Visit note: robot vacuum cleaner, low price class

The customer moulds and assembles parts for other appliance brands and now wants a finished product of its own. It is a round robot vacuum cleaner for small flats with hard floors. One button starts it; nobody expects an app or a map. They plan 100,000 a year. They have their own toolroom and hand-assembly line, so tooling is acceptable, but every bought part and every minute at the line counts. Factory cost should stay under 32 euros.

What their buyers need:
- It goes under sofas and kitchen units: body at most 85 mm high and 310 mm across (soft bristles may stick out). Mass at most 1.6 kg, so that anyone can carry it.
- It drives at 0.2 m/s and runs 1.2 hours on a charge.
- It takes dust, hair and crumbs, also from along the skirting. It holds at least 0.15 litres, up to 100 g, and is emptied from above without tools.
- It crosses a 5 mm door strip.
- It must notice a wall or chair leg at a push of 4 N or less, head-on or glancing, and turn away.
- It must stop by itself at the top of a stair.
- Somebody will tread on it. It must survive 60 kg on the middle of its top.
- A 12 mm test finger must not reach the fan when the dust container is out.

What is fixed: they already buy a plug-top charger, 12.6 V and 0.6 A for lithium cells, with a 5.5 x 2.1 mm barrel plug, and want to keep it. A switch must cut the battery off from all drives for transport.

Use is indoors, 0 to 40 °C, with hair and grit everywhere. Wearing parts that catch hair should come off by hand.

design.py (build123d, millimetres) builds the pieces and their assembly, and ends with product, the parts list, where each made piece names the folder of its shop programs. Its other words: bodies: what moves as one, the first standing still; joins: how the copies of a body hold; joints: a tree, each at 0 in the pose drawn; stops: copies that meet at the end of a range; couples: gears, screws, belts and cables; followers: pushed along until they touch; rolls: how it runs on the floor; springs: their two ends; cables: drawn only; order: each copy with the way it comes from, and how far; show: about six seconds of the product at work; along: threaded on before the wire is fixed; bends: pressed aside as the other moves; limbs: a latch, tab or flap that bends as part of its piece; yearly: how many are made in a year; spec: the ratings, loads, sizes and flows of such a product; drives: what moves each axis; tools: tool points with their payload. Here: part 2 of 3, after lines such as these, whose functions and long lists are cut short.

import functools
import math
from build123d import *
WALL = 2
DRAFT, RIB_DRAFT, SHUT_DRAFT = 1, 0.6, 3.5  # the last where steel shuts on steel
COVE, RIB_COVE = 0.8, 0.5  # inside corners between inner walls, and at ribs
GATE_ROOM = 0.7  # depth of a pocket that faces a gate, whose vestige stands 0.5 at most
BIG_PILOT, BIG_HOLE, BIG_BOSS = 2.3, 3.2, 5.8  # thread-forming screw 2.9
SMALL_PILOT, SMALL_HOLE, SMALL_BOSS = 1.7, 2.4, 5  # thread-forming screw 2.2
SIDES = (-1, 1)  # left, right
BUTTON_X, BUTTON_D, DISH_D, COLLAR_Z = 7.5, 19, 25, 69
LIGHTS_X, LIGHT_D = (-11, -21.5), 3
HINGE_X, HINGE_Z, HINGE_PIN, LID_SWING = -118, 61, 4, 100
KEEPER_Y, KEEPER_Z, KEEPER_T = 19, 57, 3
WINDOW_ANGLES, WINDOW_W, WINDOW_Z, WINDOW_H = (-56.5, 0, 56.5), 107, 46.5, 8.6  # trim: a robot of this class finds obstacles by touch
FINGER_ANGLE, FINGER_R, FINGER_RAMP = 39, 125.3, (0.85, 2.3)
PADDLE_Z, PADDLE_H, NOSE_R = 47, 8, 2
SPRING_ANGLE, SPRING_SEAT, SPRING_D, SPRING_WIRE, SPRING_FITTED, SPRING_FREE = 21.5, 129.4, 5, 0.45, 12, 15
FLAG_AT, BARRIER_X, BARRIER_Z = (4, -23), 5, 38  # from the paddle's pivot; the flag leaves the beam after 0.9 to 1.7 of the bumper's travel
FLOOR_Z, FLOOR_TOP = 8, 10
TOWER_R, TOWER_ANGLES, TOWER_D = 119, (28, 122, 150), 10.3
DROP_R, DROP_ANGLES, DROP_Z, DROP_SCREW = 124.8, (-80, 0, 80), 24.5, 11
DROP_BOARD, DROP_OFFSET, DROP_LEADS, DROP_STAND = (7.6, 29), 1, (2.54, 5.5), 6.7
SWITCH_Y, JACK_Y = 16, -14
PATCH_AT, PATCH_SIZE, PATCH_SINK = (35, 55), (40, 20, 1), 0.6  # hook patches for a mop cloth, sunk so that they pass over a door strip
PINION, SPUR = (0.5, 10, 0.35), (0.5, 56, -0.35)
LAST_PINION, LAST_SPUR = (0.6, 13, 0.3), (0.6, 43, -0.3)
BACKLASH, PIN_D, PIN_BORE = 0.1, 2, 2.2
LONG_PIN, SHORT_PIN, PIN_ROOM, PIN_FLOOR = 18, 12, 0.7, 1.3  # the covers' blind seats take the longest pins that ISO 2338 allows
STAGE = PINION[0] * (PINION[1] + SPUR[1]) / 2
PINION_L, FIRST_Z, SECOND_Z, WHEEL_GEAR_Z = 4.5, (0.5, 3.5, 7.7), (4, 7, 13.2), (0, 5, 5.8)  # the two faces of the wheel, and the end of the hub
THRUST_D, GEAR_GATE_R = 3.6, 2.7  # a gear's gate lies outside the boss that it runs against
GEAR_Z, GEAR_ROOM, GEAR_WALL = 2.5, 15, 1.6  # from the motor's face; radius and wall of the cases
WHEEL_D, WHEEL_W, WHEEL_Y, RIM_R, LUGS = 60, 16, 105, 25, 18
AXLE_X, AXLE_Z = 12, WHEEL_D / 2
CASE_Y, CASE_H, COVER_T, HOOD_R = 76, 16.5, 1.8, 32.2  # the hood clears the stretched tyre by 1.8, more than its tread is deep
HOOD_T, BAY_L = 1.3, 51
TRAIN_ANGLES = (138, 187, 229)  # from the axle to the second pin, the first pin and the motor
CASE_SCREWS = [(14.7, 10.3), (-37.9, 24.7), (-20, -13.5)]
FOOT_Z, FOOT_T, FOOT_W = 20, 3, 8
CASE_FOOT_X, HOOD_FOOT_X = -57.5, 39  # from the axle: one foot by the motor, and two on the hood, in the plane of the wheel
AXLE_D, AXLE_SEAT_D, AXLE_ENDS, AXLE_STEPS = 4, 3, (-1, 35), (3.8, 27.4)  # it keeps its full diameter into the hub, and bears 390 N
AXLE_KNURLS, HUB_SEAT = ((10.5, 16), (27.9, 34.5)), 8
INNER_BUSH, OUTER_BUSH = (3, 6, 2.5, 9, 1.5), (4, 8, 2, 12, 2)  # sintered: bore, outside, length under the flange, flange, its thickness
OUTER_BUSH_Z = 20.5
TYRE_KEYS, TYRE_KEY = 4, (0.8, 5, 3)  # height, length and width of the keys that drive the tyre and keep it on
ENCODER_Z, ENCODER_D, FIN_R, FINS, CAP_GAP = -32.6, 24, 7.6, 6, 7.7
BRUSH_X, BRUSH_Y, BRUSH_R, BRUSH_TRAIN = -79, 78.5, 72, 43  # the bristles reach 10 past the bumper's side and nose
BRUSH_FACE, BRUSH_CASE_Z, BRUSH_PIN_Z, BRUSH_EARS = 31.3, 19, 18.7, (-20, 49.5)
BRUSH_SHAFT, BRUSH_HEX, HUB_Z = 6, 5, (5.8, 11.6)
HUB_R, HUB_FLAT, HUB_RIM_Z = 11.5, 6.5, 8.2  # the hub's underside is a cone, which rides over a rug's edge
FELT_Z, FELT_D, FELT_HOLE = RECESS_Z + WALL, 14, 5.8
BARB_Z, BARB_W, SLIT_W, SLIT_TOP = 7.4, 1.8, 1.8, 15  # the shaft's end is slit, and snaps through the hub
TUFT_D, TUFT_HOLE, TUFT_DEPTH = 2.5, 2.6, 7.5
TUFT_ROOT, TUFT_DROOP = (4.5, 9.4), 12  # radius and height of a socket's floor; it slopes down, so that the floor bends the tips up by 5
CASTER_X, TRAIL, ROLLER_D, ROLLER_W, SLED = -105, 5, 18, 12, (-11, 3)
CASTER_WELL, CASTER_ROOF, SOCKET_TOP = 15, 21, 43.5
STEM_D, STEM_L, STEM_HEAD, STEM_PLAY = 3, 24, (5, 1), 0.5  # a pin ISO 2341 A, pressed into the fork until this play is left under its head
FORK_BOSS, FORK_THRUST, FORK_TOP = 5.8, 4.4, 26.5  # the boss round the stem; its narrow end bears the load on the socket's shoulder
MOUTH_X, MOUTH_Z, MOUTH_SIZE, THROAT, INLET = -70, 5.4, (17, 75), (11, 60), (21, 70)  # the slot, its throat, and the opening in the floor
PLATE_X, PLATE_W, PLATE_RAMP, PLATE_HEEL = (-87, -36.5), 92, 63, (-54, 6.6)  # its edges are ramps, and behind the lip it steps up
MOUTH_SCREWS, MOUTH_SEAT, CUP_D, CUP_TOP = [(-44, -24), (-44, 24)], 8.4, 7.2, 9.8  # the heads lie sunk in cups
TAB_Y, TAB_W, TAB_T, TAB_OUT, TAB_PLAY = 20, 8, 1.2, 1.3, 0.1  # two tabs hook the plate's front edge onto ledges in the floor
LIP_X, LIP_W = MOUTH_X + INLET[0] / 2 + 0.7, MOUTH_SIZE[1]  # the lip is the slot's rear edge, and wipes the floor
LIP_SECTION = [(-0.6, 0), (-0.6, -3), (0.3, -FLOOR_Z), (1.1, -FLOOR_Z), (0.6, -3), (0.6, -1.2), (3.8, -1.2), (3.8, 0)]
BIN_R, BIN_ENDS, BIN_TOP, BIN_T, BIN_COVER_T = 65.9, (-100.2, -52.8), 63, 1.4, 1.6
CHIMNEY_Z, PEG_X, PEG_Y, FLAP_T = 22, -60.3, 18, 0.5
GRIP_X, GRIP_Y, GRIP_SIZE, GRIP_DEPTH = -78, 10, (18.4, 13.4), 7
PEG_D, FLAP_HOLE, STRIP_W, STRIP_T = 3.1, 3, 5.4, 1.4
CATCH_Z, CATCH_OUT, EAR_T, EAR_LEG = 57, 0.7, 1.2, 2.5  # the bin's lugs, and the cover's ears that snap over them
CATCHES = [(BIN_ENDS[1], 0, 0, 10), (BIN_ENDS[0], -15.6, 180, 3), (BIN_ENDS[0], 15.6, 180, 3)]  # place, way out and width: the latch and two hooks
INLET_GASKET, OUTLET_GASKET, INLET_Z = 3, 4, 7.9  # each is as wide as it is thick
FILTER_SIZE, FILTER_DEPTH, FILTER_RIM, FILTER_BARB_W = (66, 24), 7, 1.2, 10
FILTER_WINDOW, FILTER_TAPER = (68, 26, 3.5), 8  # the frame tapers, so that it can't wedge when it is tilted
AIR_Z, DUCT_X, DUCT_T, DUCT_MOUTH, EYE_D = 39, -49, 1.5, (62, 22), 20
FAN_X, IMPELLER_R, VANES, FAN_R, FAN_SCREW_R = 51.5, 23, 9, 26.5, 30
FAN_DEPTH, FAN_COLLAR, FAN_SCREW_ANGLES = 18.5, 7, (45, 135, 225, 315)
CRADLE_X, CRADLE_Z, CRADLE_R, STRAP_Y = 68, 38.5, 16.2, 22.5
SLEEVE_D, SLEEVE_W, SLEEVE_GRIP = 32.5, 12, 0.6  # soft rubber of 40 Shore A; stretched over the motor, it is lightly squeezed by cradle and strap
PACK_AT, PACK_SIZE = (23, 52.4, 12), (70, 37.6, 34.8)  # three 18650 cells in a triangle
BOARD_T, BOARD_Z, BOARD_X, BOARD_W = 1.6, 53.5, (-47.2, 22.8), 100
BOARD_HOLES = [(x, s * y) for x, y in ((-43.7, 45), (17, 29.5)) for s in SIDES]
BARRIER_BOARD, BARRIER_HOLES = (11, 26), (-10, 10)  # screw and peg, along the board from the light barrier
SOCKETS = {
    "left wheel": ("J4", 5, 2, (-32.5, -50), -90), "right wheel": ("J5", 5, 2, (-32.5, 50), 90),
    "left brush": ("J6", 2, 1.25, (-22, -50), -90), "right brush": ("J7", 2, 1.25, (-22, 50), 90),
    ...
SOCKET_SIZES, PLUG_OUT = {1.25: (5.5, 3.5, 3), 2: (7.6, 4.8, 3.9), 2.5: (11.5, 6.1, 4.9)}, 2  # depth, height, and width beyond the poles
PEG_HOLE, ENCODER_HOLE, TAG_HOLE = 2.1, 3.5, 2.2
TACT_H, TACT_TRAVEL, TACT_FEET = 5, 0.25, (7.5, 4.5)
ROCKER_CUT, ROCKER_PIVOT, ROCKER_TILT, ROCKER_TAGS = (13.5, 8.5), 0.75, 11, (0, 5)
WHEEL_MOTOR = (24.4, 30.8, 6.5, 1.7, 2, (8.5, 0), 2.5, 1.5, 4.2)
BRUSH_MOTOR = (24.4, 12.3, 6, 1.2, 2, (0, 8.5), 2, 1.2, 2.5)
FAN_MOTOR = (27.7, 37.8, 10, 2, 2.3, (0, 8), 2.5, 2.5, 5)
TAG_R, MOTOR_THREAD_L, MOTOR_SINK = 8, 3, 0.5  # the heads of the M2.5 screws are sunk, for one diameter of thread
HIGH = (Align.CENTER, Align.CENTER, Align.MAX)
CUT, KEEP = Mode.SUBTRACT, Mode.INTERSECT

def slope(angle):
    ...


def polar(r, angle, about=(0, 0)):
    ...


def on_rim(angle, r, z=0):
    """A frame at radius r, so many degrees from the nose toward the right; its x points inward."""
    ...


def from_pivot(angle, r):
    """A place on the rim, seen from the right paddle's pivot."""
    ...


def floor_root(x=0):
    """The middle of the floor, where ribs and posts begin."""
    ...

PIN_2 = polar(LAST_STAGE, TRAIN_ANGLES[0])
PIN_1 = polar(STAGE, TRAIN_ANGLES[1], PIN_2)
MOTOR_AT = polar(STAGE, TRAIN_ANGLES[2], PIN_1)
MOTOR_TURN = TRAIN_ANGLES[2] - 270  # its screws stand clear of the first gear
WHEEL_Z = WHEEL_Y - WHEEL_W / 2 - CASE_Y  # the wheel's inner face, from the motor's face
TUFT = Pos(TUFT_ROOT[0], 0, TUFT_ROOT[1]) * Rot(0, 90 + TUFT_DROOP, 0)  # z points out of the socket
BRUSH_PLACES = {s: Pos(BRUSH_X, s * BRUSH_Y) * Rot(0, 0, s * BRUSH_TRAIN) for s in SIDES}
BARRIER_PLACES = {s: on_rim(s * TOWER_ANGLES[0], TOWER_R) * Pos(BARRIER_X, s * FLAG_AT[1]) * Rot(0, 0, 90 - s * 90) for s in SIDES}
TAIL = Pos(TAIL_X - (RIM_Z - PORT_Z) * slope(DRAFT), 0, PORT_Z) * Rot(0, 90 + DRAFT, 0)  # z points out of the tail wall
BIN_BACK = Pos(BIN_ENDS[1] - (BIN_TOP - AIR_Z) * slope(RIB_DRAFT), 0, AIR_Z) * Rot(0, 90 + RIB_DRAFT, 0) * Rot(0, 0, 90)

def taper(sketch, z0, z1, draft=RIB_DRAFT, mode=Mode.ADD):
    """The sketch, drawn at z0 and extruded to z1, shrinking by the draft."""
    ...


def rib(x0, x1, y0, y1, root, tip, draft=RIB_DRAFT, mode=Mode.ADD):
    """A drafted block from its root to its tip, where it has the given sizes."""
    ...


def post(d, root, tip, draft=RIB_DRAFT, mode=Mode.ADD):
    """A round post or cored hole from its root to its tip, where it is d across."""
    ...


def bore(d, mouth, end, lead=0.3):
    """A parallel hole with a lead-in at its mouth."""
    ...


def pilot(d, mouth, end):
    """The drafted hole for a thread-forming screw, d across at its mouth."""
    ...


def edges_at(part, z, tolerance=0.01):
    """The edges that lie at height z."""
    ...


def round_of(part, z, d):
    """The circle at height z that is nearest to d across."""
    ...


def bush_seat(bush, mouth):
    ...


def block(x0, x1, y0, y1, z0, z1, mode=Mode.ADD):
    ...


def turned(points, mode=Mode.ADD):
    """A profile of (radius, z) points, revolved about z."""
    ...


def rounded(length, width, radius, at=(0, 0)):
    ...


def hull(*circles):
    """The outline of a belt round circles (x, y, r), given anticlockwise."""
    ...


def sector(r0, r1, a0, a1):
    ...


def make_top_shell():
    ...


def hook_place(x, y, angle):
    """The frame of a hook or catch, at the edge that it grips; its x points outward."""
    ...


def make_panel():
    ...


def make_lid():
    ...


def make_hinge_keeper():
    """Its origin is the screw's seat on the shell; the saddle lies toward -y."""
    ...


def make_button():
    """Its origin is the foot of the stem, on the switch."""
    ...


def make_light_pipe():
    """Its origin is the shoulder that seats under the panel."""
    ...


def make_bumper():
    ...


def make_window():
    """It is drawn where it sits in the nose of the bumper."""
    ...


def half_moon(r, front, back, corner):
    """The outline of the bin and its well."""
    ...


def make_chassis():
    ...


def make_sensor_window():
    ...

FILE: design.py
def make_paddle():
    """Symmetric about its middle plane, so that it serves both sides. Its x points inward."""
    nose = from_pivot(FINGER_ANGLE, FINGER_R - NOSE_R).position
    seat = from_pivot(SPRING_ANGLE, SPRING_SEAT - SPRING_FITTED)
    high, hub = PADDLE_H / 2, TOWER_D / 2 + 2
    with BuildPart() as paddle:
        with BuildSketch():
            add(hull((0, 0, hub - 0.4), (nose.X, nose.Y, NOSE_R - 0.3)))
            add(hull((1.5, 0, 5), (FLAG_AT[0], FLAG_AT[1] + 1, 2.3)))
            with Locations(seat):
                Rectangle(12, 7, align=(Align.MAX, Align.CENTER), mode=CUT)
        extrude(amount=1)
        post(2 * hub, 0, high)
        with Locations(nose):
            post(2 * NOSE_R - 0.1, 0, high)
        with Locations(seat):
            rib(0.05, 1.5, -3.5, 3.5, 0, high - 1)
        with Locations(FLAG_AT):
            rib(-1.7, 1.7, -0.5, 0.5, 0, high + 0.5)
        mirror(about=Plane.XY)
        with Locations(seat * Rot(0, -90, 0)):
            post(SPRING_D - 1.8, -0.5, 2.5, 4)
        for s in SIDES:
            post(TOWER_D + 0.4, s * high, 0, mode=CUT)
    return paddle.part


def make_paddle_spring():
    with BuildPart() as spring:
        post(SPRING_D, 0, SPRING_FITTED, 0)
        bore(SPRING_D - 2 * SPRING_WIRE, 0, SPRING_FITTED, 0)
    return spring.part


# ---- Gears

def teeth(module, count, shift):
    """Involute teeth, 20 degrees, with one tooth on +x."""
    pitch = module * count / 2
    base, root = pitch * math.cos(math.radians(20)), pitch - module * (1.25 - shift)
    tip = pitch + module * (shift + (0.8 if count < 17 else 1))  # pinions are topped
    involute = lambda r: math.tan(math.acos(base / r)) - math.acos(base / r)
    thick = module * (math.pi / 2 + 2 * shift * slope(20)) - BACKLASH / 2
    half = lambda r: math.degrees(thick / (2 * pitch) + involute(pitch) - involute(max(r, base)))
    start = max(root, base)
    radii = [start + (tip - start) * f for f in (0, 0.15, 0.45, 1)]
    edges, step = [], 360 / count
    for k in range(count):
        for s in SIDES:
            edges.append(Edge.make_spline([polar(r, k * step + s * half(r)) for r in radii]))
        edges.append(Edge.make_line(polar(tip, k * step - half(tip)), polar(tip, k * step + half(tip))))
        a, b = k * step + half(start), (k + 1) * step - half(start)
        if start - root > 0.05:
            edges.append(Edge.make_three_point_arc(polar(start, a), polar(root, (a + b) / 2), polar(start, b)))
        else:
            edges.append(Edge.make_line(polar(start, a), polar(start, b)))
    return Face(Wire(edges))


def rim_r(module, count, shift):
    """The inside of the rim that carries the teeth."""
    return module * (count / 2 + shift - 1.25) - 1.5


def toothed(gear, z0, z1, web=None):
    """Teeth from z0 to z1; web: the hub's radius, outside which both faces are cored out."""
    add(Solid.extrude(teeth(*gear), (0, 0, z1 - z0)).translate((0, 0, z0)))
    if web:
        rim = rim_r(*gear)
        for face, way in ((z0, 1), (z1, -1)):
            floor = face + way * (z1 - z0 - 1.7) / 2
            turned([(web, face), (web + 0.3, floor), (rim - 0.3, floor), (rim, face)], CUT)


def make_pinion():
    with BuildPart() as pinion:
        toothed(PINION, 0, PINION_L)
        bore(WHEEL_MOTOR[4] - 0.04, 0, PINION_L, 0.2)
    return pinion.part


def make_first_gear():
    back, face, end = FIRST_Z
    with BuildPart() as gear:
        toothed(SPUR, back, face, 3.4)
        toothed(PINION, face, end)
        bore(PIN_BORE, back, end, 0.2)
    return gear.part


def make_second_gear():
    back, face, end = SECOND_Z
    with BuildPart() as gear:
        toothed(SPUR, back, face, 4.8)
        post(3.85, back, 0)
        toothed(LAST_PINION, face, end)
        bore(PIN_BORE, 0, end, 0.2)
    return gear.part


def make_wheel_gear():
    back, face, end = WHEEL_GEAR_Z
    with BuildPart() as gear:
        toothed(LAST_SPUR, back, face, 4)
        post(7.6, face, end, 0)
        bore(AXLE_D - 0.08, end, back)
    return gear.part


def make_brush_gear():
    """Gear and shaft in one; z is the height over the floor."""
    top, bottom = (BRUSH_FACE - GEAR_Z - z for z in SECOND_Z[:2])
    with BuildPart() as gear:
        toothed(SPUR, bottom, top, 4.4)
        post(8.4, bottom, BRUSH_CASE_Z + 1.9, 0)
        post(3.3, top, BRUSH_FACE - 1.05)
        post(BRUSH_SHAFT - 0.1, bottom, HUB_Z[1])
        with BuildSketch(Plane.XY.offset(HUB_Z[1])):
            RegularPolygon(BRUSH_HEX / 2 - 0.05, 6, major_radius=False)
        extrude(amount=HUB_Z[0] - HUB_Z[1], taper=RIB_DRAFT)
        with BuildSketch(Plane.YZ):  # barbs; the brush pulls off over their 45 degree ramps
            flat = BRUSH_HEX / 2 - 0.2
            Polygon((flat, HUB_Z[0]), (flat + 0.5, BARB_Z - 0.65), (flat + 0.5, BARB_Z - 0.37), (flat, BARB_Z + 0.13), align=None)
            mirror(about=Plane.YZ)
        extrude(amount=BARB_W / 2, both=True)
        rib(-4, 4, -SLIT_W / 2, SLIT_W / 2, HUB_Z[0], SLIT_TOP, mode=CUT)
        post(2.2, HUB_Z[0], top - 1.5, mode=CUT)
    return gear.part


# ---- Wheel units
# Drawn for the left side: origin on the axle in the motor's face, y up, z outboard

def gear_room(grow=0):
    return hull((0, 0, GEAR_ROOM + grow), (*PIN_2, GEAR_ROOM + grow), (*PIN_1, GEAR_ROOM + grow), (*MOTOR_AT, 11.8 + grow))


def motor_screws():
    return [polar(s * WHEEL_MOTOR[5][0], MOTOR_TURN, MOTOR_AT) for s in SIDES]


def unit_foot(x, root, screw_z):
    """A lug that stands on a boss of the chassis, with the hole for its screw."""
    seat = FOOT_Z - AXLE_Z
    rib(x + math.copysign(3.8, x), x - math.copysign(11, x), seat + 0.08, seat + FOOT_T - 0.08, root, screw_z + FOOT_W / 2)
    with Locations(Location((x, seat + FOOT_T / 2, screw_z), (90, 0, 0))):
        Cylinder(BIG_HOLE / 2, FOOT_T + 0.5, mode=CUT)


def make_left_gear_case():
    with BuildPart() as case:
        taper(gear_room(GEAR_WALL), 0, CASE_H)
        unit_foot(CASE_FOOT_X, 0, FOOT_W / 2)
        taper(gear_room(), CASE_H, WALL, mode=CUT)
        fillet(edges_at(case, WALL), COVE)
        with Locations(*CASE_SCREWS):
            post(SMALL_BOSS, 0, CASE_H)
            pilot(SMALL_PILOT, CASE_H, 3)
        for at, d, thrust in ((PIN_1, THRUST_D, GEAR_Z + FIRST_Z[0] - 0.15), (PIN_2, 4, GEAR_Z - 0.15)):
            with Locations(at):
                post(d, WALL, thrust, 0)
                post(4.4, 0, -1.3, 0)
                bore(PIN_D, thrust, 0, 0.2)
        post(INNER_BUSH[1] + 4, 0, WALL - INNER_BUSH[2], 0)
        bush_seat(INNER_BUSH, WALL)
        with Locations(MOTOR_AT):
            bore(6.6, 0, WALL)
        with Locations(*motor_screws()):
            bore(2.8, 0, WALL, 0)
            bore(5.4, WALL + COVE, WALL - MOTOR_SINK, 0)
    return case.part


def make_right_gear_case():
    with BuildPart() as case:
        add(make_left_gear_case())
        mirror(about=Plane.XZ, mode=Mode.REPLACE)
    return case.part


def make_left_gear_cover():
    """It closes the gear case and carries the wheel's hood."""
    outside, sill, seat = CASE_H + COVER_T, FLOOR_TOP + 0.4 - AXLE_Z, LONG_PIN + PIN_ROOM
    with BuildPart() as lip:
        taper(gear_room(-0.2), CASE_H, CASE_H - 0.8)
        taper(gear_room(-1.2), CASE_H - 1, CASE_H, mode=CUT)
        with Locations(*CASE_SCREWS):
            bore(SMALL_BOSS + 1, CASE_H, CASE_H - 1, 0)
    with BuildPart() as cover:
        post(2 * (HOOD_R + HOOD_T), CASE_H, WHEEL_Z + WHEEL_W + 2)
        for s in SIDES:
            unit_foot(s * HOOD_FOOT_X, CASE_H, WHEEL_Y - CASE_Y)
        post(2 * HOOD_R - 0.2, WHEEL_Z + WHEEL_W + 2, outside, mode=CUT)
        fillet(edges_at(cover, outside), COVE)
        with BuildSketch(Plane.XY.offset(CASE_H)):
            add(gear_room(GEAR_WALL - 0.15))
            with Locations(CASE_SCREWS[1]):
                Circle(SMALL_BOSS / 2 + 0.4)
        extrude(amount=COVER_T)
        fillet(round_of(cover, outside, 2 * (HOOD_R + HOOD_T)), COVE)
        with Locations(Location((0, sill, CASE_H), (-RIB_DRAFT, 0, 0))):
            block(-40, 40, -30, 0, -2, 30, CUT)
        add(lip.part)
        post(OUTER_BUSH[1] + 4, outside, OUTER_BUSH_Z, 0)
        bush_seat(OUTER_BUSH, OUTER_BUSH_Z)
        bore(AXLE_D + 0.6, CASE_H, OUTER_BUSH_Z, 0)
        with Locations(PIN_1, PIN_2):
            post(4.4, outside, seat + PIN_FLOOR, 0)
        with Locations(PIN_1):
            post(4.4, CASE_H, GEAR_Z + 7.9)
            bore(PIN_D + 0.05, GEAR_Z + 7.9, seat)
        with Locations(PIN_2):
            post(THRUST_D, CASE_H, GEAR_Z + SECOND_Z[2] + 0.3, 0)
            bore(PIN_D + 0.05, GEAR_Z + SECOND_Z[2] + 0.3, seat)
        with Locations(*CASE_SCREWS):
            bore(SMALL_HOLE, CASE_H, outside, 0)
    return cover.part


def make_right_gear_cover():
    with BuildPart() as cover:
        add(make_left_gear_cover())
        mirror(about=Plane.XZ, mode=Mode.REPLACE)
    return cover.part


def axle_profile(stock=0):
    """Its inner shoulder and the wheel's hub keep the two bushes in their seats. It is knurled for gear and hub."""
    (z0, z1), (inner, outer), seat = AXLE_ENDS, AXLE_STEPS, AXLE_SEAT_D / 2
    small, large = (bush[0] / 2 - 0.01 + stock for bush in (INNER_BUSH, OUTER_BUSH))
    return [(0, z0), (small - 0.3, z0), (small, z0 + 0.3), (small, inner), (large, inner), (large, outer), (seat, outer), (seat, z1 - 0.3), (seat - 0.3, z1), (0, z1)]


def make_axle():
    with BuildPart() as axle:
        turned(axle_profile())
    return axle.part


def tyre_keys(end, mode=Mode.ADD):
    """One half of the keys, from the wheel's middle plane."""
    high, length, _ = TYRE_KEY
    with PolarLocations(RIM_R, TYRE_KEYS):
        rib(-1.4, high, -length / 2, length / 2, WHEEL_W / 2, end, DRAFT, mode)


def make_wheel_hub():
    """Its origin is the middle of its inner face."""
    web, middle, end = WHEEL_W - 1.8, WHEEL_W / 2, OUTER_BUSH_Z + OUTER_BUSH[4] + 0.3 - WHEEL_Z
    shoulder = AXLE_STEPS[1] - WHEEL_Z
    with BuildPart() as room:  # between rim, web, boss and spokes
        post(2 * RIM_R - 4.1, 0, web, DRAFT)
        post(AXLE_D + 3, web, end, mode=CUT)
        with PolarLocations(0, 6):
            rib(3, RIM_R - 1.5, -0.5, 0.5, web, 3, mode=CUT)
        fillet([edge for edge in room.edges() if edge.center().Z > middle], RIB_COVE)
    with BuildPart() as hub:
        for s in SIDES:
            post(2 * RIM_R - 0.2, middle, middle + s * middle)
            tyre_keys(middle + s * TYRE_KEY[2] / 2)
        add(room.part, mode=CUT)
        post(AXLE_D + 0.02, end, shoulder, mode=CUT)
        bore(AXLE_SEAT_D - 0.04, shoulder, shoulder + HUB_SEAT, 0.2)
    return hub.part


def make_tyre():
    """Two rows of lugs, half a pitch apart."""
    width, step, carcass = WHEEL_W, 360 / LUGS, WHEEL_D / 2 - 1.6
    with BuildPart() as tyre:
        for end, turn in ((0, 0), (width, step / 2)):
            post(2 * carcass, width / 2, end)
            with PolarLocations(0, LUGS, turn):
                taper(sector(carcass - 1, WHEEL_D / 2, -0.3 * step, 0.3 * step), width / 2, end)
        post(2 * RIM_R - 1, width, 0, mode=CUT)  # 2% under the rim; stretched on, it grows by 0.4 in radius
        for s in SIDES:
            tyre_keys((width + s * TYRE_KEY[2]) / 2, CUT)
    return tyre.part


def make_encoder_cap():
    """Its origin is its outer face; the fins point back at the board."""
    with BuildPart() as cap:
        post(2 * FIN_R + 1, 0, 1.2, 0)
        post(4.4, 1.2, 4.6)
        with PolarLocations(0, FINS):
            taper(sector(FIN_R - 0.5, FIN_R + 0.5, -90 / FINS, 90 / FINS), 1.2, 4.6)
        bore(WHEEL_MOTOR[4] - 0.04, 4.6, 0)
    return cap.part


# ---- Side brushes
# The gearbox's origin is on the floor under the brush; x runs toward its motor

def brush_room(grow=0):
    with BuildSketch() as outline:
        add(hull((0, 0, GEAR_ROOM + grow), (STAGE, 0, GEAR_ROOM + grow)))
        add(hull((STAGE, 0, GEAR_ROOM + grow), (2 * STAGE, 0, 11.2 + grow)))
    return outline.sketch


def brush_flange():
    with BuildSketch() as outline:
        add(brush_room(1.5))
        add(hull((BRUSH_EARS[0], 0, 3.3), (-10, 0, 5)))
        add(hull((2 * STAGE + 6, 0, 5), (BRUSH_EARS[1], 0, 3.3)))
    return outline.sketch


def make_brush_case():
    top, floor = BRUSH_FACE - WALL, BRUSH_CASE_Z + 1.8
    with BuildPart() as case:
        taper(brush_flange(), top, top - WALL, DRAFT)
        taper(brush_room(1.4), top - WALL, BRUSH_CASE_Z, DRAFT)
        taper(brush_room(), top, floor, mode=CUT)
        post(BRUSH_SHAFT + 3.6, BRUSH_CASE_Z, FELT_Z + 1.7)
        post(BRUSH_SHAFT + 0.2, floor, FELT_Z, mode=CUT)
        with Locations((STAGE, 0)):
            post(4.4, BRUSH_CASE_Z, BRUSH_CASE_Z - 1.4, 0)
            post(4, floor, floor + 0.15, 0)
            bore(PIN_D, floor + 0.15, BRUSH_PIN_Z, 0.2)
        with Locations(*[(x, 0) for x in BRUSH_EARS]):
            bore(SMALL_HOLE, top, top - WALL, 0)
    return case.part


def make_brush_cover():
    under, seat = BRUSH_FACE - WALL, BRUSH_PIN_Z + SHORT_PIN + PIN_ROOM
    with BuildPart() as cover:
        with BuildSketch(Plane.XY.offset(under)):
            add(brush_flange())
        extrude(amount=WALL)
        with BuildSketch(Plane.XY.offset(under)):  # locating lip
            add(brush_room(-0.1))
            add(brush_room(-1.1), mode=CUT)
            with Locations((2 * STAGE, 0)):
                Rectangle(6, 40, mode=CUT)
        extrude(amount=-0.7)
        with Locations((STAGE, 0)):
            post(4.4, BRUSH_FACE, seat + PIN_FLOOR, 0)
            post(THRUST_D, under, under - FIRST_Z[0] - 0.3, 0)
            bore(PIN_D + 0.05, under - FIRST_Z[0] - 0.3, seat)
        post(6.4, BRUSH_FACE, BRUSH_FACE + 1.1, 0)
        post(6, under, under - 0.5, 0)
        bore(3.55, under - 0.5, BRUSH_FACE - 0.9, 0.2)
        post(1.9, BRUSH_FACE - 0.9, BRUSH_FACE - 0.9 + GATE_ROOM, 5, CUT)  # clears the gate on the brush gear's journal
        with Locations((2 * STAGE, 0)):
            bore(6.1, BRUSH_FACE, under)
        with Locations(*[(x, 0) for x in BRUSH_EARS], *[(2 * STAGE, s * BRUSH_MOTOR[5][1]) for s in SIDES]):
            bore(SMALL_HOLE, BRUSH_FACE, under, 0)
    return cover.part


def make_felt_washer():
    with BuildPart() as washer:
        post(FELT_D, 0, 2, 0)
        bore(FELT_HOLE, 0, 2, 0)
    return washer.part


def hub_blank():
    bottom, top = HUB_Z
    with BuildPart() as pockets:
        turned([(4.4, top), (4.6, bottom + 1.7), (HUB_FLAT - 0.3, bottom + 1.7), (HUB_R - 1.9, HUB_RIM_Z + 0.9), (HUB_R - 1.7, top)])
        rib(-HUB_R, HUB_R, -TUFT_D / 2 - 1.1, TUFT_D / 2 + 1.1, bottom, top, 3, CUT)
    with BuildPart() as hub:
        turned([(0, bottom), (HUB_FLAT, bottom), (HUB_R, HUB_RIM_Z), (HUB_R - 0.2, top), (0, top)])
        add(pockets.part, mode=CUT)
        with BuildSketch(Plane.XY.offset(top)):
            RegularPolygon(BRUSH_HEX / 2, 6, major_radius=False)
        extrude(amount=bottom - top, taper=RIB_DRAFT, mode=CUT)
        bore(BRUSH_SHAFT + 0.4, bottom, BARB_Z, 0)
    return hub.part


def make_brush_hub():
    r = TUFT_HOLE / 2
    with BuildPart() as hub:
        add(hub_blank())
        with Locations(TUFT, Rot(0, 0, 180) * TUFT):  # drilled sockets
            turned([(0, -r / slope(59)), (r, 0), (r, HUB_R), (0, HUB_R)], CUT)
    return hub.part


def make_tuft():
    start = TUFT * Pos(0, 0, TUFT_DEPTH)
    with BuildPart() as tuft:
        with Locations(TUFT):
            post(TUFT_D, 0, TUFT_DEPTH + 1, 0)
        for k in range(-4, 5):
            root = (start * Pos(0.45 * (-1) ** k * (abs(k) < 4), 0.21 * k)).position
            tip = Vector(*polar(BRUSH_R, 0.7 * k), 0.3)
            level = Vector(tip.X - root.X, tip.Y - root.Y).normalized()
            path = Edge.make_tangent_arc(root, level - Vector(0, 0, slope(TUFT_DROOP)), tip)
            add(Solid.sweep(Face(Wire.make_circle(0.3, Plane(root, z_dir=path % 0))), path))
    return tuft.part


# ---- Caster

def make_caster_fork():
    """Its origin is on the floor, under the stem."""
    under, top, cheek = ROLLER_D + 0.8, CASTER_ROOF - 0.5, ROLLER_W / 2 + 0.3
    with BuildPart() as fork:
        post(2 * CASTER_WELL - 2, under, top, 0)
        for s in SIDES:
            with BuildSketch(Plane.XZ.offset(-s * cheek)):
                nose, sole = SLED  # the cheeks run out in sleds, which lift the roller onto an edge
                Polygon((nose, under), (nose + 0.2, FLOOR_Z + 0.6), (TRAIL - 3.2, sole), (TRAIL + 3.2, sole), (TRAIL + 5, under), align=None)
            extrude(amount=-s * 2.2)
        with Locations((0, 0, under)):
            for s in SIDES:  # draft on both faces of the cheeks
                with Locations(Location((0, s * cheek, 0), (s * RIB_DRAFT, 0, 0))):
                    block(-12, 12, 0, -s * 2, -under, 0, CUT)
                with Locations(Location((0, s * (cheek + 2.2), 0), (-s * RIB_DRAFT, 0, 0))):
                    block(-12, 12, 0, s * 2, -under, 0, CUT)
        post(FORK_BOSS, top, FORK_TOP)
        chamfer(fork.edges().sort_by(Axis.Z)[-1], (FORK_BOSS - FORK_THRUST) / 2)
        fillet(round_of(fork, top, FORK_BOSS), RIB_COVE)
        bore(STEM_D - 0.1, FORK_TOP, under, 0.2)
        with Locations(Location((TRAIL, 0, ROLLER_D / 2), (90, 0, 0))):
            Cylinder(PIN_D / 2 - 0.02, 30, mode=CUT)
    return fork.part


def make_caster_roller():
    r, half = ROLLER_D / 2, ROLLER_W / 2
    with BuildPart() as roller:
        with BuildSketch(Plane.XZ):
            with BuildLine():
                ThreePointArc((r - 1.2, -half + 0.3), (r, 0), (r - 1.2, half - 0.3))
                for s in SIDES:
                    Polyline((r - 1.2, s * (half - 0.3)), (r - 2.5, s * (half - 0.3)), (r - 2.7, s), (2.8, s), (2.6, s * half), (PIN_BORE / 2, s * half), (PIN_BORE / 2, 0))
            make_face()
        revolve(axis=Axis.Z)
    return roller.part


# ---- Suction mouth and bin

def tab_wedge(s, front, back):
    """The width of a tab of the mouth, between two values of x: it grows toward the root, so that the steel under its tongue leans."""
    with BuildPart() as wedge:
        rib(front, back, s * TAB_Y - TAB_W / 2, s * TAB_Y + TAB_W / 2, FLOOR_Z - 0.5, FLOOR_TOP, SHUT_DRAFT)
    return wedge.part


def mouth_tab(s):
    front, tip, under, top = PLATE_X[0], PLATE_X[0] - TAB_OUT, floor_root() + TAB_PLAY, FLOOR_TOP - TAB_PLAY
    with BuildPart() as tab:
        with BuildSketch(Plane.XZ.offset(-s * TAB_Y)):
            Polygon((front, FLOOR_Z), (front + TAB_T, FLOOR_Z), (front + TAB_T - 0.1, top), (tip, top), (tip, under + 0.3), (tip + 0.3, under), (front, under), align=None)
        extrude(amount=TAB_W, both=True)
        add(tab_wedge(s, tip, front + TAB_T), mode=KEEP)
    return tab.part


def make_mouth():
    with BuildPart() as funnel:
        for z, size, x in ((MOUTH_Z, MOUTH_SIZE, LIP_X - 1 - MOUTH_SIZE[0] / 2), (INLET_Z - 1.2, THROAT, MOUTH_X)):
            with BuildSketch(Plane.XY.offset(z)):
                add(rounded(*size, 3, (x, 0)))
        loft(ruled=True)
        with BuildSketch(Plane.XY.offset(INLET_Z - 1.2)):
            add(rounded(*THROAT, 3, (MOUTH_X, 0)))
        extrude(amount=1.2)
        for s in SIDES:  # bars that keep cords out
            block(MOUTH_X - 10, LIP_X, s * 10, s * 11.6, MOUTH_Z, FLOOR_Z, CUT)
    with BuildPart() as mouth:
        (front, back), (heel, high) = PLATE_X, PLATE_HEEL
        plate = rounded(back - front, PLATE_W, 8, ((front + back) / 2, 0))
        taper(plate, FLOOR_Z - 0.5, FLOOR_Z, 0)
        taper(plate, FLOOR_Z - 0.5, MOUTH_Z, PLATE_RAMP)
        with BuildSketch(Plane.XZ):
            Polygon((heel, MOUTH_Z), (back, MOUTH_Z), (back, high), (heel + 4, high), align=None)
        extrude(amount=PLATE_W, both=True, mode=CUT)
        bed = rounded(INLET[0] - 2.5, INLET[1] - 2.5, 2.75, (MOUTH_X, 0))
        taper(rounded(INLET[0] - 0.3, INLET[1] - 0.3, 3.85, (MOUTH_X, 0)), FLOOR_Z, FLOOR_Z + 1.2, 0)  # collar that locates it in the floor
        taper(bed, INLET_Z, FLOOR_TOP, 0, CUT)  # bed of the gasket
        add(funnel.part, mode=CUT)
        block(LIP_X - 0.7, LIP_X + 3.9, -LIP_W / 2 - 0.1, LIP_W / 2 + 0.1, FLOOR_Z - 1.2, FLOOR_Z, CUT)
        block(LIP_X - 0.7, LIP_X + 0.7, -LIP_W / 2 - 0.1, LIP_W / 2 + 0.1, MOUTH_Z, FLOOR_Z, CUT)
        with Locations(*MOUTH_SCREWS):
            post(CUP_D - 0.1, FLOOR_Z, CUP_TOP, DRAFT)
            bore(SMALL_HOLE, MOUTH_SEAT, CUP_TOP, 0)
            bore(4.6, high, MOUTH_SEAT, 0)
        add([mouth_tab(s) for s in SIDES])
    return mouth.part


def make_lip():
    """Its head is clamped between the mouth and the floor."""
    with BuildPart() as lip:
        with BuildSketch(Plane.XZ):
            Polygon(*LIP_SECTION, align=None)
        extrude(amount=LIP_W / 2, both=True)
    return lip.part


def gasket(length, width, thick):
    """A foam frame round an opening."""
    with BuildPart() as frame:
        with BuildSketch():
            RectangleRounded(length + 2 * thick, width + 2 * thick, 3)
            RectangleRounded(length, width, 2, mode=CUT)
        extrude(amount=thick)
    return frame.part


def make_inlet_gasket():
    return gasket(THROAT[0] + 1, THROAT[1] + 1, INLET_GASKET)


def make_outlet_gasket():
    return gasket(FILTER_SIZE[0] - 2, FILTER_SIZE[1] - 2, OUTLET_GASKET)


def bin_outline(inset=0):
    return half_moon(BIN_R - inset, BIN_ENDS[0] + inset, BIN_ENDS[1] - inset, 4.5 - inset)

def make_bin():
    floor, notch = FLOOR_TOP + BIN_T, (2 * CASTER_WELL + 4.4, CASTER_ROOF + WALL + 0.4)
    with BuildPart() as room:
        taper(bin_outline(BIN_T), BIN_TOP, floor)
        with Locations((CASTER_X, 0)):
            post(notch[0] + 2 * BIN_T, FLOOR_TOP, notch[1] + BIN_T, mode=CUT)
        taper(rounded(THROAT[0] + 3, THROAT[1] + 3, 3.5, (MOUTH_X, 0)), floor, CHIMNEY_Z, mode=CUT)  # chimney that keeps the dust in
        fillet(edges_at(room, floor) + edges_at(room, notch[1] + BIN_T).filter_by(GeomType.LINE), COVE)
    with BuildPart() as dust_bin:
        taper(bin_outline(), BIN_TOP, FLOOR_TOP)
        with Locations((CASTER_X, 0)):
            post(notch[0], FLOOR_TOP - 1, notch[1], mode=CUT)
        fillet(edges_at(dust_bin, notch[1]).filter_by(GeomType.CIRCLE), COVE)
        fillet(edges_at(dust_bin, FLOOR_TOP), COVE + BIN_T)
        add(room.part, mode=CUT)
        taper(rounded(THROAT[0] + 0.3, THROAT[1] + 0.3, 2.2, (MOUTH_X, 0)), FLOOR_TOP, CHIMNEY_Z, mode=CUT)
        for s in SIDES:
            rib(MOUTH_X + THROAT[0] / 2 + 0.8, PEG_X + 3.5, s * PEG_Y - 0.5, s * PEG_Y + 0.5, floor, CHIMNEY_Z)
            with Locations((PEG_X, s * PEG_Y)):
                post(3.8, floor, CHIMNEY_Z)
                post(PEG_D, CHIMNEY_Z, CHIMNEY_Z + 2, 0)
        with Locations(BIN_BACK):
            add(Solid.extrude(rounded(*FILTER_WINDOW).face(), (0, 0, -BIN_T - 0.5)), mode=CUT)
        for *place, width in CATCHES:
            with BuildSketch(Plane(hook_place(*place) * Rot(90, 0, 0))):
                Polygon((-0.5, CATCH_Z), (CATCH_OUT, CATCH_Z), (CATCH_OUT, CATCH_Z + 0.5), (-0.5, CATCH_Z + 3.5), align=None)
            extrude(amount=width / 2 - 0.2, both=True)
    return dust_bin.part


def grip_outline(s, grow=0):
    return rounded(GRIP_SIZE[0] + 2 * grow, GRIP_SIZE[1] + 2 * grow, 4.2 + grow, (GRIP_X, s * GRIP_Y))


def make_bin_cover():
    """Two finger wells give the grip to lift the bin by. To empty it, a thumb lifts the latch at the back, and the cover tilts off its two hooks."""
    top = BIN_TOP + BIN_COVER_T
    with BuildPart() as cover:
        with BuildSketch(Plane.XY.offset(BIN_TOP)):
            add(bin_outline())
        extrude(amount=BIN_COVER_T)
        taper(bin_outline(BIN_T + 0.05), BIN_TOP, BIN_TOP - 2, 8)  # the lip that seals it and leads it in
        add(Solid.extrude(bin_outline(BIN_T + 1.3).face(), (0, 0, -2)).translate((0, 0, BIN_TOP)), mode=CUT)
        for k, (*place, width) in enumerate(CATCHES):
            inner, outer, tip, flare = 0.1, 0.1 + EAR_T, CATCH_Z - 2.4, 0 if k else 0.7  # the latch flares out for a thumbnail
            with BuildSketch(Plane(hook_place(*place) * Rot(90, 0, 0))):
                Polygon((-1, top), (-1, BIN_TOP), (inner, BIN_TOP), (inner + 0.1, CATCH_Z - 0.9), (inner + 0.6 + flare, tip), (outer + flare, tip), (outer + flare, tip + 0.8), (outer, CATCH_Z - 0.4), (outer, top), align=None)
            extrude(amount=width / 2 + EAR_LEG, both=True)
            with Locations(hook_place(*place)):
                block(0, 3, -width / 2, width / 2, CATCH_Z - 0.05, CATCH_Z + 3.5, CUT)
        for s in SIDES:
            taper(grip_outline(s, 1.3), BIN_TOP, top - GRIP_DEPTH - BIN_T, 3)
            taper(grip_outline(s), top, top - GRIP_DEPTH, 3, CUT)
    return cover.part


def make_flap():
    front, back = MOUTH_X - THROAT[0] / 2 - 1.8, PEG_X + 4.6
    with BuildPart() as flap:
        with BuildSketch():
            add(rounded(back - front, THROAT[1] + 4, 2, ((front + back) / 2, 0)))
            with Locations(*[(PEG_X, s * PEG_Y) for s in SIDES]):
                Circle(FLAP_HOLE / 2, mode=CUT)
        extrude(amount=FLAP_T)
    return flap.part


def make_flap_strip():
    """It is welded on the bin's pegs, over the root of the flap."""
    with BuildPart() as strip:
        extrude(rounded(STRIP_W, 2 * PEG_Y + STRIP_W, 2), STRIP_T)
        with Locations(*[(0, s * PEG_Y) for s in SIDES]):
            bore(PEG_D, 0, STRIP_T, 0.2)
    return strip.part


def make_filter_frame():
    """It snaps into the bin's back; with the cover off, a finger pushes it out from inside. Its origin lies in that wall's outer face."""
    length, width = FILTER_SIZE
    with BuildPart() as frame:
        with BuildSketch(Plane.YZ) as rim:
            Rectangle(width + 6, FILTER_RIM, align=(Align.CENTER, Align.MIN))
            chamfer(rim.vertices().group_by(Axis.Y)[-1], 0.8)  # rides over the gasket
        extrude(amount=length, both=True)
        extrude(rounded(length + 6, width + 6, 3), FILTER_RIM, mode=KEEP)
        taper(rounded(FILTER_WINDOW[0] - 0.15, FILTER_WINDOW[1] - 0.15, FILTER_WINDOW[2]), 0, -FILTER_DEPTH, FILTER_TAPER)
        with BuildSketch(Plane.YZ):  # barbs behind the bin's wall, with ramps both ways
            with Locations((FILTER_WINDOW[1] / 2, -BIN_T)):
                Polygon((-1.1, -4.8), (0.35, -1.1), (0.35, -0.8), (-0.4, 0.8), (-1.1, 0.8), align=None)
            mirror(about=Plane.YZ)
        extrude(amount=FILTER_BARB_W / 2, both=True)
        taper(rounded(length - 2.4, width - 2.4, 1.4), FILTER_RIM, 1.1 - FILTER_DEPTH, mode=CUT)
        taper(rounded(length - 1.2, width - 1.2, 2), FILTER_RIM, FILTER_RIM - 0.8, 40, CUT)
        with BuildSketch():
            with GridLocations(15.5, 0, 4, 1):
                RectangleRounded(14, width - 5.4, 1)
        extrude(amount=-FILTER_DEPTH, mode=CUT)
    return frame.part


def make_mesh_filter():
    with BuildPart() as mesh:
        extrude(rounded(FILTER_SIZE[0] - 3, FILTER_SIZE[1] - 3, 1.5), 0.3)
    return mesh.part


def make_fine_filter():
    """Its felt rim is a little larger than the frame."""
    length, width = FILTER_SIZE[0] - 2, FILTER_SIZE[1] - 2
    with BuildPart() as pleats:
        extrude(rounded(length, width, 1.5), 6)
        with BuildSketch(Plane.XZ):
            for face, count, turn in ((6, 15, 180), (0, 14, 0)):
                with Locations((0, face)):
                    with GridLocations(4, 0, count, 1):
                        Polygon((-1.6, 0), (1.6, 0), (0, 5.4), align=None, rotation=turn)
        extrude(amount=width / 2 - 1, both=True, mode=CUT)
    return pleats.part


# ---- Fan
# Its origin is the motor's face; z points forward, x up

def duct_body(grow=0):
    """The air's way from the oval mouth to the round spigot, grown all round."""
    end = FAN_X - FAN_DEPTH - DUCT_X
    spigot = end - FAN_COLLAR
    with BuildPart() as air:
        with BuildSketch():
            Ellipse(DUCT_MOUTH[0] / 2 + grow, DUCT_MOUTH[1] / 2 + grow)
        with BuildSketch(Plane.XY.offset(spigot)):
            Circle(EYE_D / 2 + grow)
        loft()
        post(EYE_D + 2 * grow - 2 * FAN_COLLAR * slope(RIB_DRAFT), spigot, end)
    return air.part


def make_duct():
    """Its origin is the middle of the oval mouth, in the flange's face; z points to the fan, y up."""
    with BuildPart() as duct:
        add(duct_body(DUCT_T))
        extrude(rounded(79, 43, 1, (0, 2.5)), DUCT_T)
        fillet(duct.faces().filter_by(Plane.XY).sort_by(Axis.Z)[1].inner_wires()[0].edges(), COVE)
        add(duct_body(), mode=CUT)
    return duct.part


def make_fan_case():
    with BuildPart() as case:
        post(2 * FAN_R + 3, WALL, FAN_DEPTH)
        fillet(edges_at(case, FAN_DEPTH), COVE + 1.6)
        post(EYE_D + 6, FAN_DEPTH, FAN_DEPTH + FAN_COLLAR)
        fillet(round_of(case, FAN_DEPTH, EYE_D + 6), COVE)
        with Locations(*[polar(FAN_SCREW_R, angle) for angle in FAN_SCREW_ANGLES]):
            post(SMALL_BOSS, WALL, 12.5)
            pilot(SMALL_PILOT, WALL, 11)
        post(2 * FAN_R - 0.3, WALL, FAN_DEPTH - 1.8, mode=CUT)
        fillet(edges_at(case, FAN_DEPTH - 1.8), COVE)
        post(EYE_D + 2.95, FAN_DEPTH + FAN_COLLAR, FAN_DEPTH, mode=CUT)
        bore(EYE_D, FAN_DEPTH, FAN_DEPTH - 2, 0)
        with PolarLocations(0, 3):  # these keep a finger from the impeller when the bin is out
            block(0, EYE_D / 2 + 1, -0.6, 0.6, FAN_DEPTH - 1.8, FAN_DEPTH)
    return case.part


def make_motor_plate():
    with BuildPart() as plate:
        with BuildSketch():
            Circle(FAN_R + 1.7)
            with Locations(*[polar(FAN_SCREW_R, angle) for angle in FAN_SCREW_ANGLES]):
                Circle(SMALL_BOSS / 2 + 0.3)
                Circle(SMALL_HOLE / 2, mode=CUT)
            Circle(FAN_R - 1.2, mode=CUT)
            Circle(16)
            Circle(5.05, mode=CUT)
            with Locations(*[(0, s * FAN_MOTOR[5][1]) for s in SIDES]):
                Circle(1.4, mode=CUT)
        extrude(amount=WALL)
        with BuildSketch(Plane.XY.offset(WALL)):
            SlotCenterToCenter(2 * FAN_MOTOR[5][1], 5.4, rotation=90)
        extrude(amount=-MOTOR_SINK, mode=CUT)
        with PolarLocations(20.5, 10):  # guide vanes, which lean with the swirl; their tips centre the case
            with Locations(Rot(0, 0, -35)):
                rib(-7, 6.3, -0.6, 0.6, 0, WALL + 2)
    return plate.part


def shroud_z(r):
    return 13.5 - 3 * (r - EYE_D / 2) / (IMPELLER_R - EYE_D / 2)


def make_impeller():
    with BuildPart() as impeller:
        with BuildSketch() as vane:  # curved backward
            with BuildLine():
                path = ThreePointArc(polar(EYE_D / 2, 0), polar(16.5, -27), polar(IMPELLER_R - 0.6, -45))
                offset(path, 0.55, side=Side.BOTH, kind=Kind.ARC)
            make_face()
        with PolarLocations(0, VANES):
            taper(vane.sketch, 6, 14)
        turned([(0, shroud_z(0)), (30, shroud_z(30)), (30, 20), (0, 20)], CUT)
        turned([(0, 2.6), (2.7, 2.6), (2.8, 4.6), (IMPELLER_R, 4.6), (IMPELLER_R, 6), (3.6, 6), (2.2, 11.6), (0, 11.6)])
        bore(FAN_MOTOR[4] - 0.055, 2.6, 11.6)
    return impeller.part


def make_shroud():
    eye, rim = EYE_D / 2, IMPELLER_R
    with BuildPart() as shroud:
        turned([(eye, shroud_z(eye)), (rim, shroud_z(rim)), (rim, shroud_z(rim) - 0.8), (rim + 1, shroud_z(rim) - 0.8), (rim + 1, shroud_z(rim) + 1), (eye + 1.2, shroud_z(eye) + 1),
                (eye + 1.1, 16.1), (eye, 16.1)])
    return shroud.part


def make_motor_sleeve():
    with BuildPart() as sleeve:
        post(SLEEVE_D, 0, SLEEVE_W + 1.5, 0)
        post(SLEEVE_D + 3, SLEEVE_W - 0.5, SLEEVE_W + 1.5, 0)
        bore(FAN_MOTOR[0] - SLEEVE_GRIP, 0, SLEEVE_W + 1.5, 0.5)
    return sleeve.part


def strap_width():
    """The strap narrows toward its crown, where the mould's halves shut across the arch."""
    with BuildPart() as wedge:
        taper(rounded(SLEEVE_W - 2.5, 2 * STRAP_Y + 8, 3), CRADLE_Z - AIR_Z, SLEEVE_D, SHUT_DRAFT)
    return wedge.part


def make_fan_strap():
    """Its origin lies on the motor's axis."""
    seat = CRADLE_Z - AIR_Z
    with BuildPart() as strap:
        with BuildSketch(Plane.YZ):
            Circle(CRADLE_R + 1.9)
            with Locations((0, seat + 1)):
                Rectangle(2 * STRAP_Y + 9, 2)
            Circle(CRADLE_R, mode=CUT)
        extrude(amount=6, both=True)
        add(strap_width(), mode=KEEP)
        with Locations(*[(0, s * STRAP_Y) for s in SIDES]):
            bore(BIG_HOLE, seat, seat + 2, 0)
    return strap.part


# ---- Bare boards

def board(outline, holes):
    with BuildPart() as bare:
        extrude(outline, BOARD_T)
        for x, y, d in holes:
            with Locations((x, y)):
                bore(d, 0, BOARD_T, 0)
    return bare.part


def make_main_board():
    return board(rounded(BOARD_X[1] - BOARD_X[0], BOARD_W, 1, (sum(BOARD_X) / 2, 0)), [(x, y, SMALL_HOLE) for x, y in BOARD_HOLES])


def make_drop_board():
    """It hangs face down; its origin is under the sensor."""
    return board(rounded(*DROP_BOARD, 1, (DROP_OFFSET, 0)), [(DROP_OFFSET, -DROP_SCREW, SMALL_HOLE), (DROP_OFFSET, DROP_SCREW, PEG_HOLE)])


def make_bumper_board():
    return board(rounded(*BARRIER_BOARD, 1), [(0, BARRIER_HOLES[0], SMALL_HOLE), (0, BARRIER_HOLES[1], PEG_HOLE)])


def make_encoder_board():
    return board(Face(Wire.make_circle(ENCODER_D / 2)), [(0, 0, ENCODER_HOLE)] + [(s * TAG_R, 0, TAG_HOLE) for s in SIDES])


def make_battery_pad():
    with BuildPart() as pad:
        extrude(rounded(PACK_SIZE[0] - 6, PACK_SIZE[1] - 4, 3), 3)
    return pad.part


# ---- Bought parts

def dc_motor(d, length, boss, boss_h, shaft, screws, thread, rear_boss, tags):
    """A brushed motor's can, behind its face z = 0, with two tapped holes and two solder tags."""
    with BuildPart() as motor:
        Cylinder(d / 2, length - 2.5, align=HIGH)
        fillet(motor.edges().sort_by(Axis.Z)[-1], 0.9)
        post(d - 1, 2.5 - length, -length, 0)
        post(boss, 0, boss_h, 0)
        post(6.5, -length, -length - rear_boss, 0)
        bore(shaft + 0.04, boss_h, -length - rear_boss, 0)
        for s in SIDES:
            block(s * TAG_R - 0.2, s * TAG_R + 0.2, -0.9, 0.9, -length, -length - tags)
            with Locations((s * screws[0], s * screws[1])):
                bore(thread, 0, -MOTOR_THREAD_L, 0)
    return motor.part


def rod(d, z0, z1):
    with BuildPart() as shaft:
        post(d, z0, z1, 0)
        chamfer(shaft.edges().filter_by(GeomType.CIRCLE), 0.2)
    return shaft.part


def make_wheel_motor():
    return dc_motor(*WHEEL_MOTOR)


def make_wheel_motor_shaft():
    return rod(WHEEL_MOTOR[4], ENCODER_Z - BOARD_T - CAP_GAP, 9)


def make_brush_motor():
    return dc_motor(*BRUSH_MOTOR)


def make_brush_motor_shaft():
    return rod(BRUSH_MOTOR[4], -BRUSH_MOTOR[1], 8)


def make_fan_motor():
    return dc_motor(*FAN_MOTOR)


def make_fan_motor_shaft():
    return rod(FAN_MOTOR[4], -FAN_MOTOR[1], 12)


def make_bush(hole, d, length, flange, thick):
    """Its flange stands on z = 0."""
    with BuildPart() as bush:
        turned([(hole / 2 + 0.01, -length), (d / 2 - 0.2, -length), (d / 2, 0.2 - length), (d / 2, 0), (flange / 2, 0), (flange / 2, thick), (hole / 2 + 0.01, thick)])
    return bush.part


def make_caster_stem():
    """Its head stands on z = 0."""
    r, head, high = STEM_D / 2, STEM_HEAD[0] / 2, STEM_HEAD[1]
    with BuildPart() as stem:
        turned([(0, -STEM_L), (r - 0.5, -STEM_L), (r, 0.9 - STEM_L), (r, 0), (head, 0), (head, high - 0.5), (head - 0.5, high), (0, high)])
    return stem.part


def screw(d, length, head, high, point):
    """A pan head with a cross recess; its shank points to -z."""
    with BuildPart() as pan:
        turned([(0, -length), (0.1 * d if point else 0.38 * d, -length), (d / 2, (0.8 if point else 0.12) * d - length), (d / 2, 0), (head / 2, 0), (head / 2, 0.55 * high), (0.33 * head, high), (0, high)])
        with PolarLocations(0, 2, angular_range=180):
            block(-0.25 * head, 0.25 * head, -0.05 * head, 0.05 * head, 0.45 * high, high, CUT)
    return pan.part


def make_battery():
    length, width, high = PACK_SIZE
    r = 9.4  # an 18650 cell in the pack's sleeve
    with BuildPart() as pack:
        with BuildSketch(Plane.YZ):
            add(hull((r - width / 2, r, r), (width / 2 - r, r, r), (0, high - r, r)))
        extrude(amount=length / 2, both=True)
    return pack.part


def make_light_barrier():
    """A slotted optical switch; its slot runs along x."""
    with BuildPart() as barrier:
        block(-2, 2, -3, 3, 0, 5)
        block(-2, 2, -1.5, 1.5, 1.5, 5, CUT)
    return barrier.part


def make_drop_sensor():
    with BuildPart() as sensor:
        with Locations((0, 0, DROP_STAND)):
            block(-2.9, 2.9, -5.1, 5.1, 0, 5.6)
            block(-2.9, 2.9, -0.5, 0.5, 5.6, 7)  # this screen ends on the chassis' baffle
            with GridLocations(0, DROP_LEADS[1], 1, 2):
                post(3, 5.6, 6.8, 20)
        with GridLocations(*DROP_LEADS, 2, 2):
            block(-0.25, 0.25, -0.25, 0.25, 0, DROP_STAND)
            post(0.8, 0, 0.4, 40)  # solder
    return sensor.part


def socket_width(poles, pitch):
    return (poles - 1) * pitch + SOCKET_SIZES[pitch][2]


def make_socket(poles, pitch):
    """A side-entry socket on the board's edge; its mouth faces +x, and its roof has the key's slot."""
    half, (depth, high, _) = socket_width(poles, pitch) / 2, SOCKET_SIZES[pitch]
    with BuildPart() as socket:
        block(-depth, 0, -half, half, 0, high)
        block(-4.8, 0, 0.55 - half, half - 0.55, 0.6, high - 0.7, CUT)
        block(-4, 0, -0.8, 0.8, 2, high, CUT)
    return socket.part


def make_plug(poles, pitch):
    half, high = socket_width(poles, pitch) / 2, SOCKET_SIZES[pitch][1]
    with BuildPart() as plug:
        block(-4.8, 0, 0.53 - half, half - 0.53, 0.6, high - 0.7)
        block(-3.8, 0, -0.7, 0.7, 2, high)
        block(0, PLUG_OUT, -half, half, 0.3, high)
    return plug.part


def make_tact_switch():
    with BuildPart() as body:
        block(-3, 3, -3, 3, 0, 3.5)
        bore(3.7, 3.5, 2.7 - TACT_TRAVEL, 0)
        with GridLocations(*TACT_FEET, 2, 2):
            block(-0.8, 0.8, -0.35, 0.35, 0, 0.3)
    return body.part


def make_tact_plunger():
    return rod(3.5, 2.7, TACT_H)


def make_switch_housing():
    """A snap-in rocker switch; its rim seats on z = 0."""
    length, width = ROCKER_CUT
    with BuildPart() as housing:
        extrude(rounded(15, 10.5, 1), 1.5)
        block(0.15 - length / 2, length / 2 - 0.15, 0.15 - width / 2, width / 2 - 0.15, -10.5, 0)
        with BuildSketch(Plane.XZ):  # snap wedges
            Polygon((length / 2 - 0.2, -WALL), (length / 2 + 0.5, -WALL - 0.05), (length / 2 - 0.2, -6.8), align=None)
            mirror(about=Plane.YZ)
        extrude(amount=1.9, both=True)
        block(1.15 - length / 2, length / 2 - 1.15, 0.85 - width / 2, width / 2 - 0.85, -4, 2, CUT)
        with Locations(Location((0, 0, ROCKER_PIVOT), (90, 0, 0))):
            Cylinder(0.65, width - 0.8, mode=CUT)
        for x in ROCKER_TAGS:
            block(x - 0.4, x + 0.4, -1.4, 1.4, -16.5, -10.5)
    return housing.part


def make_switch_rocker():
    r = ROCKER_CUT[0] / 2 - 1.3
    with BuildPart() as rocker:
        with BuildSketch(Plane.XZ):
            with Locations(Location((0, ROCKER_PIVOT), ROCKER_TILT)):
                Circle(r)
                Polygon((0, 1.05), (-r, 1.05 + r * slope(ROCKER_TILT)), (-r, -2), (r, -2), (r, 1.05 + r * slope(ROCKER_TILT)), align=None, mode=KEEP)
        extrude(amount=ROCKER_CUT[1] / 2 - 1, both=True)
        with Locations(Location((0, 0, ROCKER_PIVOT), (90, 0, 0))):
            Cylinder(0.6, ROCKER_CUT[1] - 0.9)
    return rocker.part


def make_jack():
    with BuildPart() as jack:
        turned([(0, -13), (3.25, -13), (3.25, -8), (4, -8), (4, 0), (5, 0), (5, 2), (2.85, 2), (2.85, -7), (1, -7), (1, 0.5), (0, 0.5)])
    return jack.part


def make_jack_nut():
    with BuildPart() as nut:
        with BuildSketch():
            RegularPolygon(6.5, 6, major_radius=False)
            Circle(4, mode=CUT)
        extrude(amount=4)
    return nut.part


def make_hook_patch():
    with BuildPart() as patch:
        extrude(rounded(*PATCH_SIZE[:2], 2), PATCH_SIZE[2])
    return patch.part


# ---- Where the pieces sit

def meshed(phase, gear, other, way):
    """The turn of the other gear, which lies in direction way from a gear that has a tooth at phase."""
    return way + 180 + 180 / other[1] - (phase - way) * gear[1] / other[1]


def in_unit(s, at=(0, 0), z=0, turn=0):
    """A place in the left or right wheel unit."""
    return Pos(AXLE_X, s * CASE_Y, AXLE_Z) * Rot(-s * 90, 0, 0) * Pos(at[0], -s * at[1], z) * Rot(0, 0, -s * turn)


def in_brush(s, x, z, turn=0):
    """A place in a brush gearbox, facing down."""
    return BRUSH_PLACES[s] * Pos(x, 0, z) * Rot(0, 0, turn) * FLIP


def encoder_place(s):
    return in_unit(s, MOTOR_AT, ENCODER_Z, MOTOR_TURN) * (FLIP if s > 0 else Rot(0, 180, 0))


def socket_place(lead):
    _, _, _, (x, y), way = SOCKETS[lead]
    return Pos(x, y, BOARD_Z + BOARD_T) * Rot(0, 0, way)


def sockets(poles, pitch):
    return [lead for lead, kind in SOCKETS.items() if kind[1:3] == (poles, pitch)]


FLIP = Rot(180, 0, 0)
SECOND_TURN = meshed(0, LAST_SPUR, LAST_PINION, TRAIN_ANGLES[0])
FIRST_TURN = meshed(SECOND_TURN, SPUR, PINION, TRAIN_ANGLES[1])
PINION_TURN = meshed(FIRST_TURN, SPUR, PINION, TRAIN_ANGLES[2])
BRUSH_FIRST_TURN = meshed(0, SPUR, PINION, 0)
BRUSH_PINION_TURN = meshed(BRUSH_FIRST_TURN, SPUR, PINION, 0)
FAN = Pos(FAN_X, 0, AIR_Z) * Rot(0, -90, 0)
DUCT = Pos(DUCT_X, 0, AIR_Z) * Rot(0, 90, 0) * Rot(0, 0, 90)
SWITCH = TAIL * Pos(0, SWITCH_Y) * Rot(0, 0, 90)
JACK = TAIL * Pos(0, JACK_Y)
PADDLES = {s: on_rim(s * TOWER_ANGLES[0], TOWER_R, PADDLE_Z) * Rot(90 - s * 90, 0, 0) for s in SIDES}
SPRINGS = {s: on_rim(s * SPRING_ANGLE, SPRING_SEAT, PADDLE_Z) * Rot(0, 90, 0) for s in SIDES}
DROPS = [on_rim(angle, DROP_R) for angle in DROP_ANGLES]
DROP_BOARDS = [place * Pos(0, 0, DROP_Z + BOARD_T) * FLIP for place in DROPS]
TACT = Pos(BUTTON_X, 0, BOARD_Z + BOARD_T)
ROLLER = Pos(CASTER_X + TRAIL, 0, ROLLER_D / 2) * Rot(90, 0, 0)

if __name__ == "__main__":
    window, light_pipe, keeper, paddle, spring = make_window(), make_light_pipe(), make_hinge_keeper(), make_paddle(), make_paddle_spring()
    pinion, first_gear, second_gear, wheel_gear, brush_gear = make_pinion(), make_first_gear(), make_second_gear(), make_wheel_gear(), make_brush_gear()
    wheel_motor, wheel_shaft, axle, hub, tyre = make_wheel_motor(), make_wheel_motor_shaft(), make_axle(), make_wheel_hub(), make_tyre()
    inner_bush, outer_bush = make_bush(*INNER_BUSH), make_bush(*OUTER_BUSH)
    encoder_board, encoder_cap, barrier, bumper_board = make_encoder_board(), make_encoder_cap(), make_light_barrier(), make_bumper_board()
    brush_motor, brush_shaft, brush_case, brush_cover = make_brush_motor(), make_brush_motor_shaft(), make_brush_case(), make_brush_cover()
    felt, brush_hub, tuft, patch = make_felt_washer(), make_brush_hub(), make_tuft(), make_hook_patch()
    drop_board, drop_sensor, sensor_window = make_drop_board(), make_drop_sensor(), make_sensor_window()
    big, small, short = screw(2.9, 9.5, 5.5, 2.4, True), screw(2.2, 9.5, 4.2, 1.8, True), screw(2.2, 6.5, 4.2, 1.8, True)
    m25, m2 = screw(2.5, 4, 5, 2.1, False), screw(2, 4, 4, 1.6, False)
    long_pin, short_pin = rod(PIN_D, 0, LONG_PIN), rod(PIN_D, 0, SHORT_PIN)
    socket, plug = ({n: make(n, 2) for n in (2, 3, 5)} for make in (make_socket, make_plug))
    brush_socket, brush_plug = make_socket(2, 1.25), make_plug(2, 1.25)
    assembly = Compound(children=[
        Location() * make_chassis(),  # Chassis-1
        Location() * make_top_shell(),  # Top shell-1
        Location() * make_panel(),  # Panel-1
        Location() * make_lid(),  # Lid-1
        *[Pos(HINGE_X, s * KEEPER_Y, KEEPER_Z) * Rot(0, 0, 90 - s * 90) * keeper for s in SIDES],  # Hinge keeper
        TACT * Pos(0, 0, TACT_H) * make_button(),  # Button-1
        *[Pos(x, 0, COLLAR_Z) * light_pipe for x in LIGHTS_X],  # Light pipe
        Location() * make_bumper(),  # Bumper-1
        *[Rot(0, 0, angle) * window for angle in WINDOW_ANGLES],  # Window
        *[PADDLES[s] * paddle for s in SIDES],  # Paddle
        *[SPRINGS[s] * spring for s in SIDES],  # Paddle spring
        *[BARRIER_PLACES[s] * Pos(0, 0, BARRIER_Z) * bumper_board for s in SIDES],  # Bumper board
        *[BARRIER_PLACES[s] * Pos(0, 0, BARRIER_Z + BOARD_T) * barrier for s in SIDES],  # Light barrier

        in_unit(-1) * make_left_gear_case(),  # Left gear case-1
        in_unit(1) * make_right_gear_case(),  # Right gear case-1
        in_unit(-1) * make_left_gear_cover(),  # Left gear cover-1
        in_unit(1) * make_right_gear_cover(),  # Right gear cover-1
        *[in_unit(s, MOTOR_AT, 0, MOTOR_TURN) * wheel_motor for s in SIDES],  # Wheel motor
        *[in_unit(s, MOTOR_AT) * wheel_shaft for s in SIDES],  # Wheel motor shaft
        *[in_unit(s, MOTOR_AT, GEAR_Z - 0.2, PINION_TURN) * pinion for s in SIDES],  # Pinion
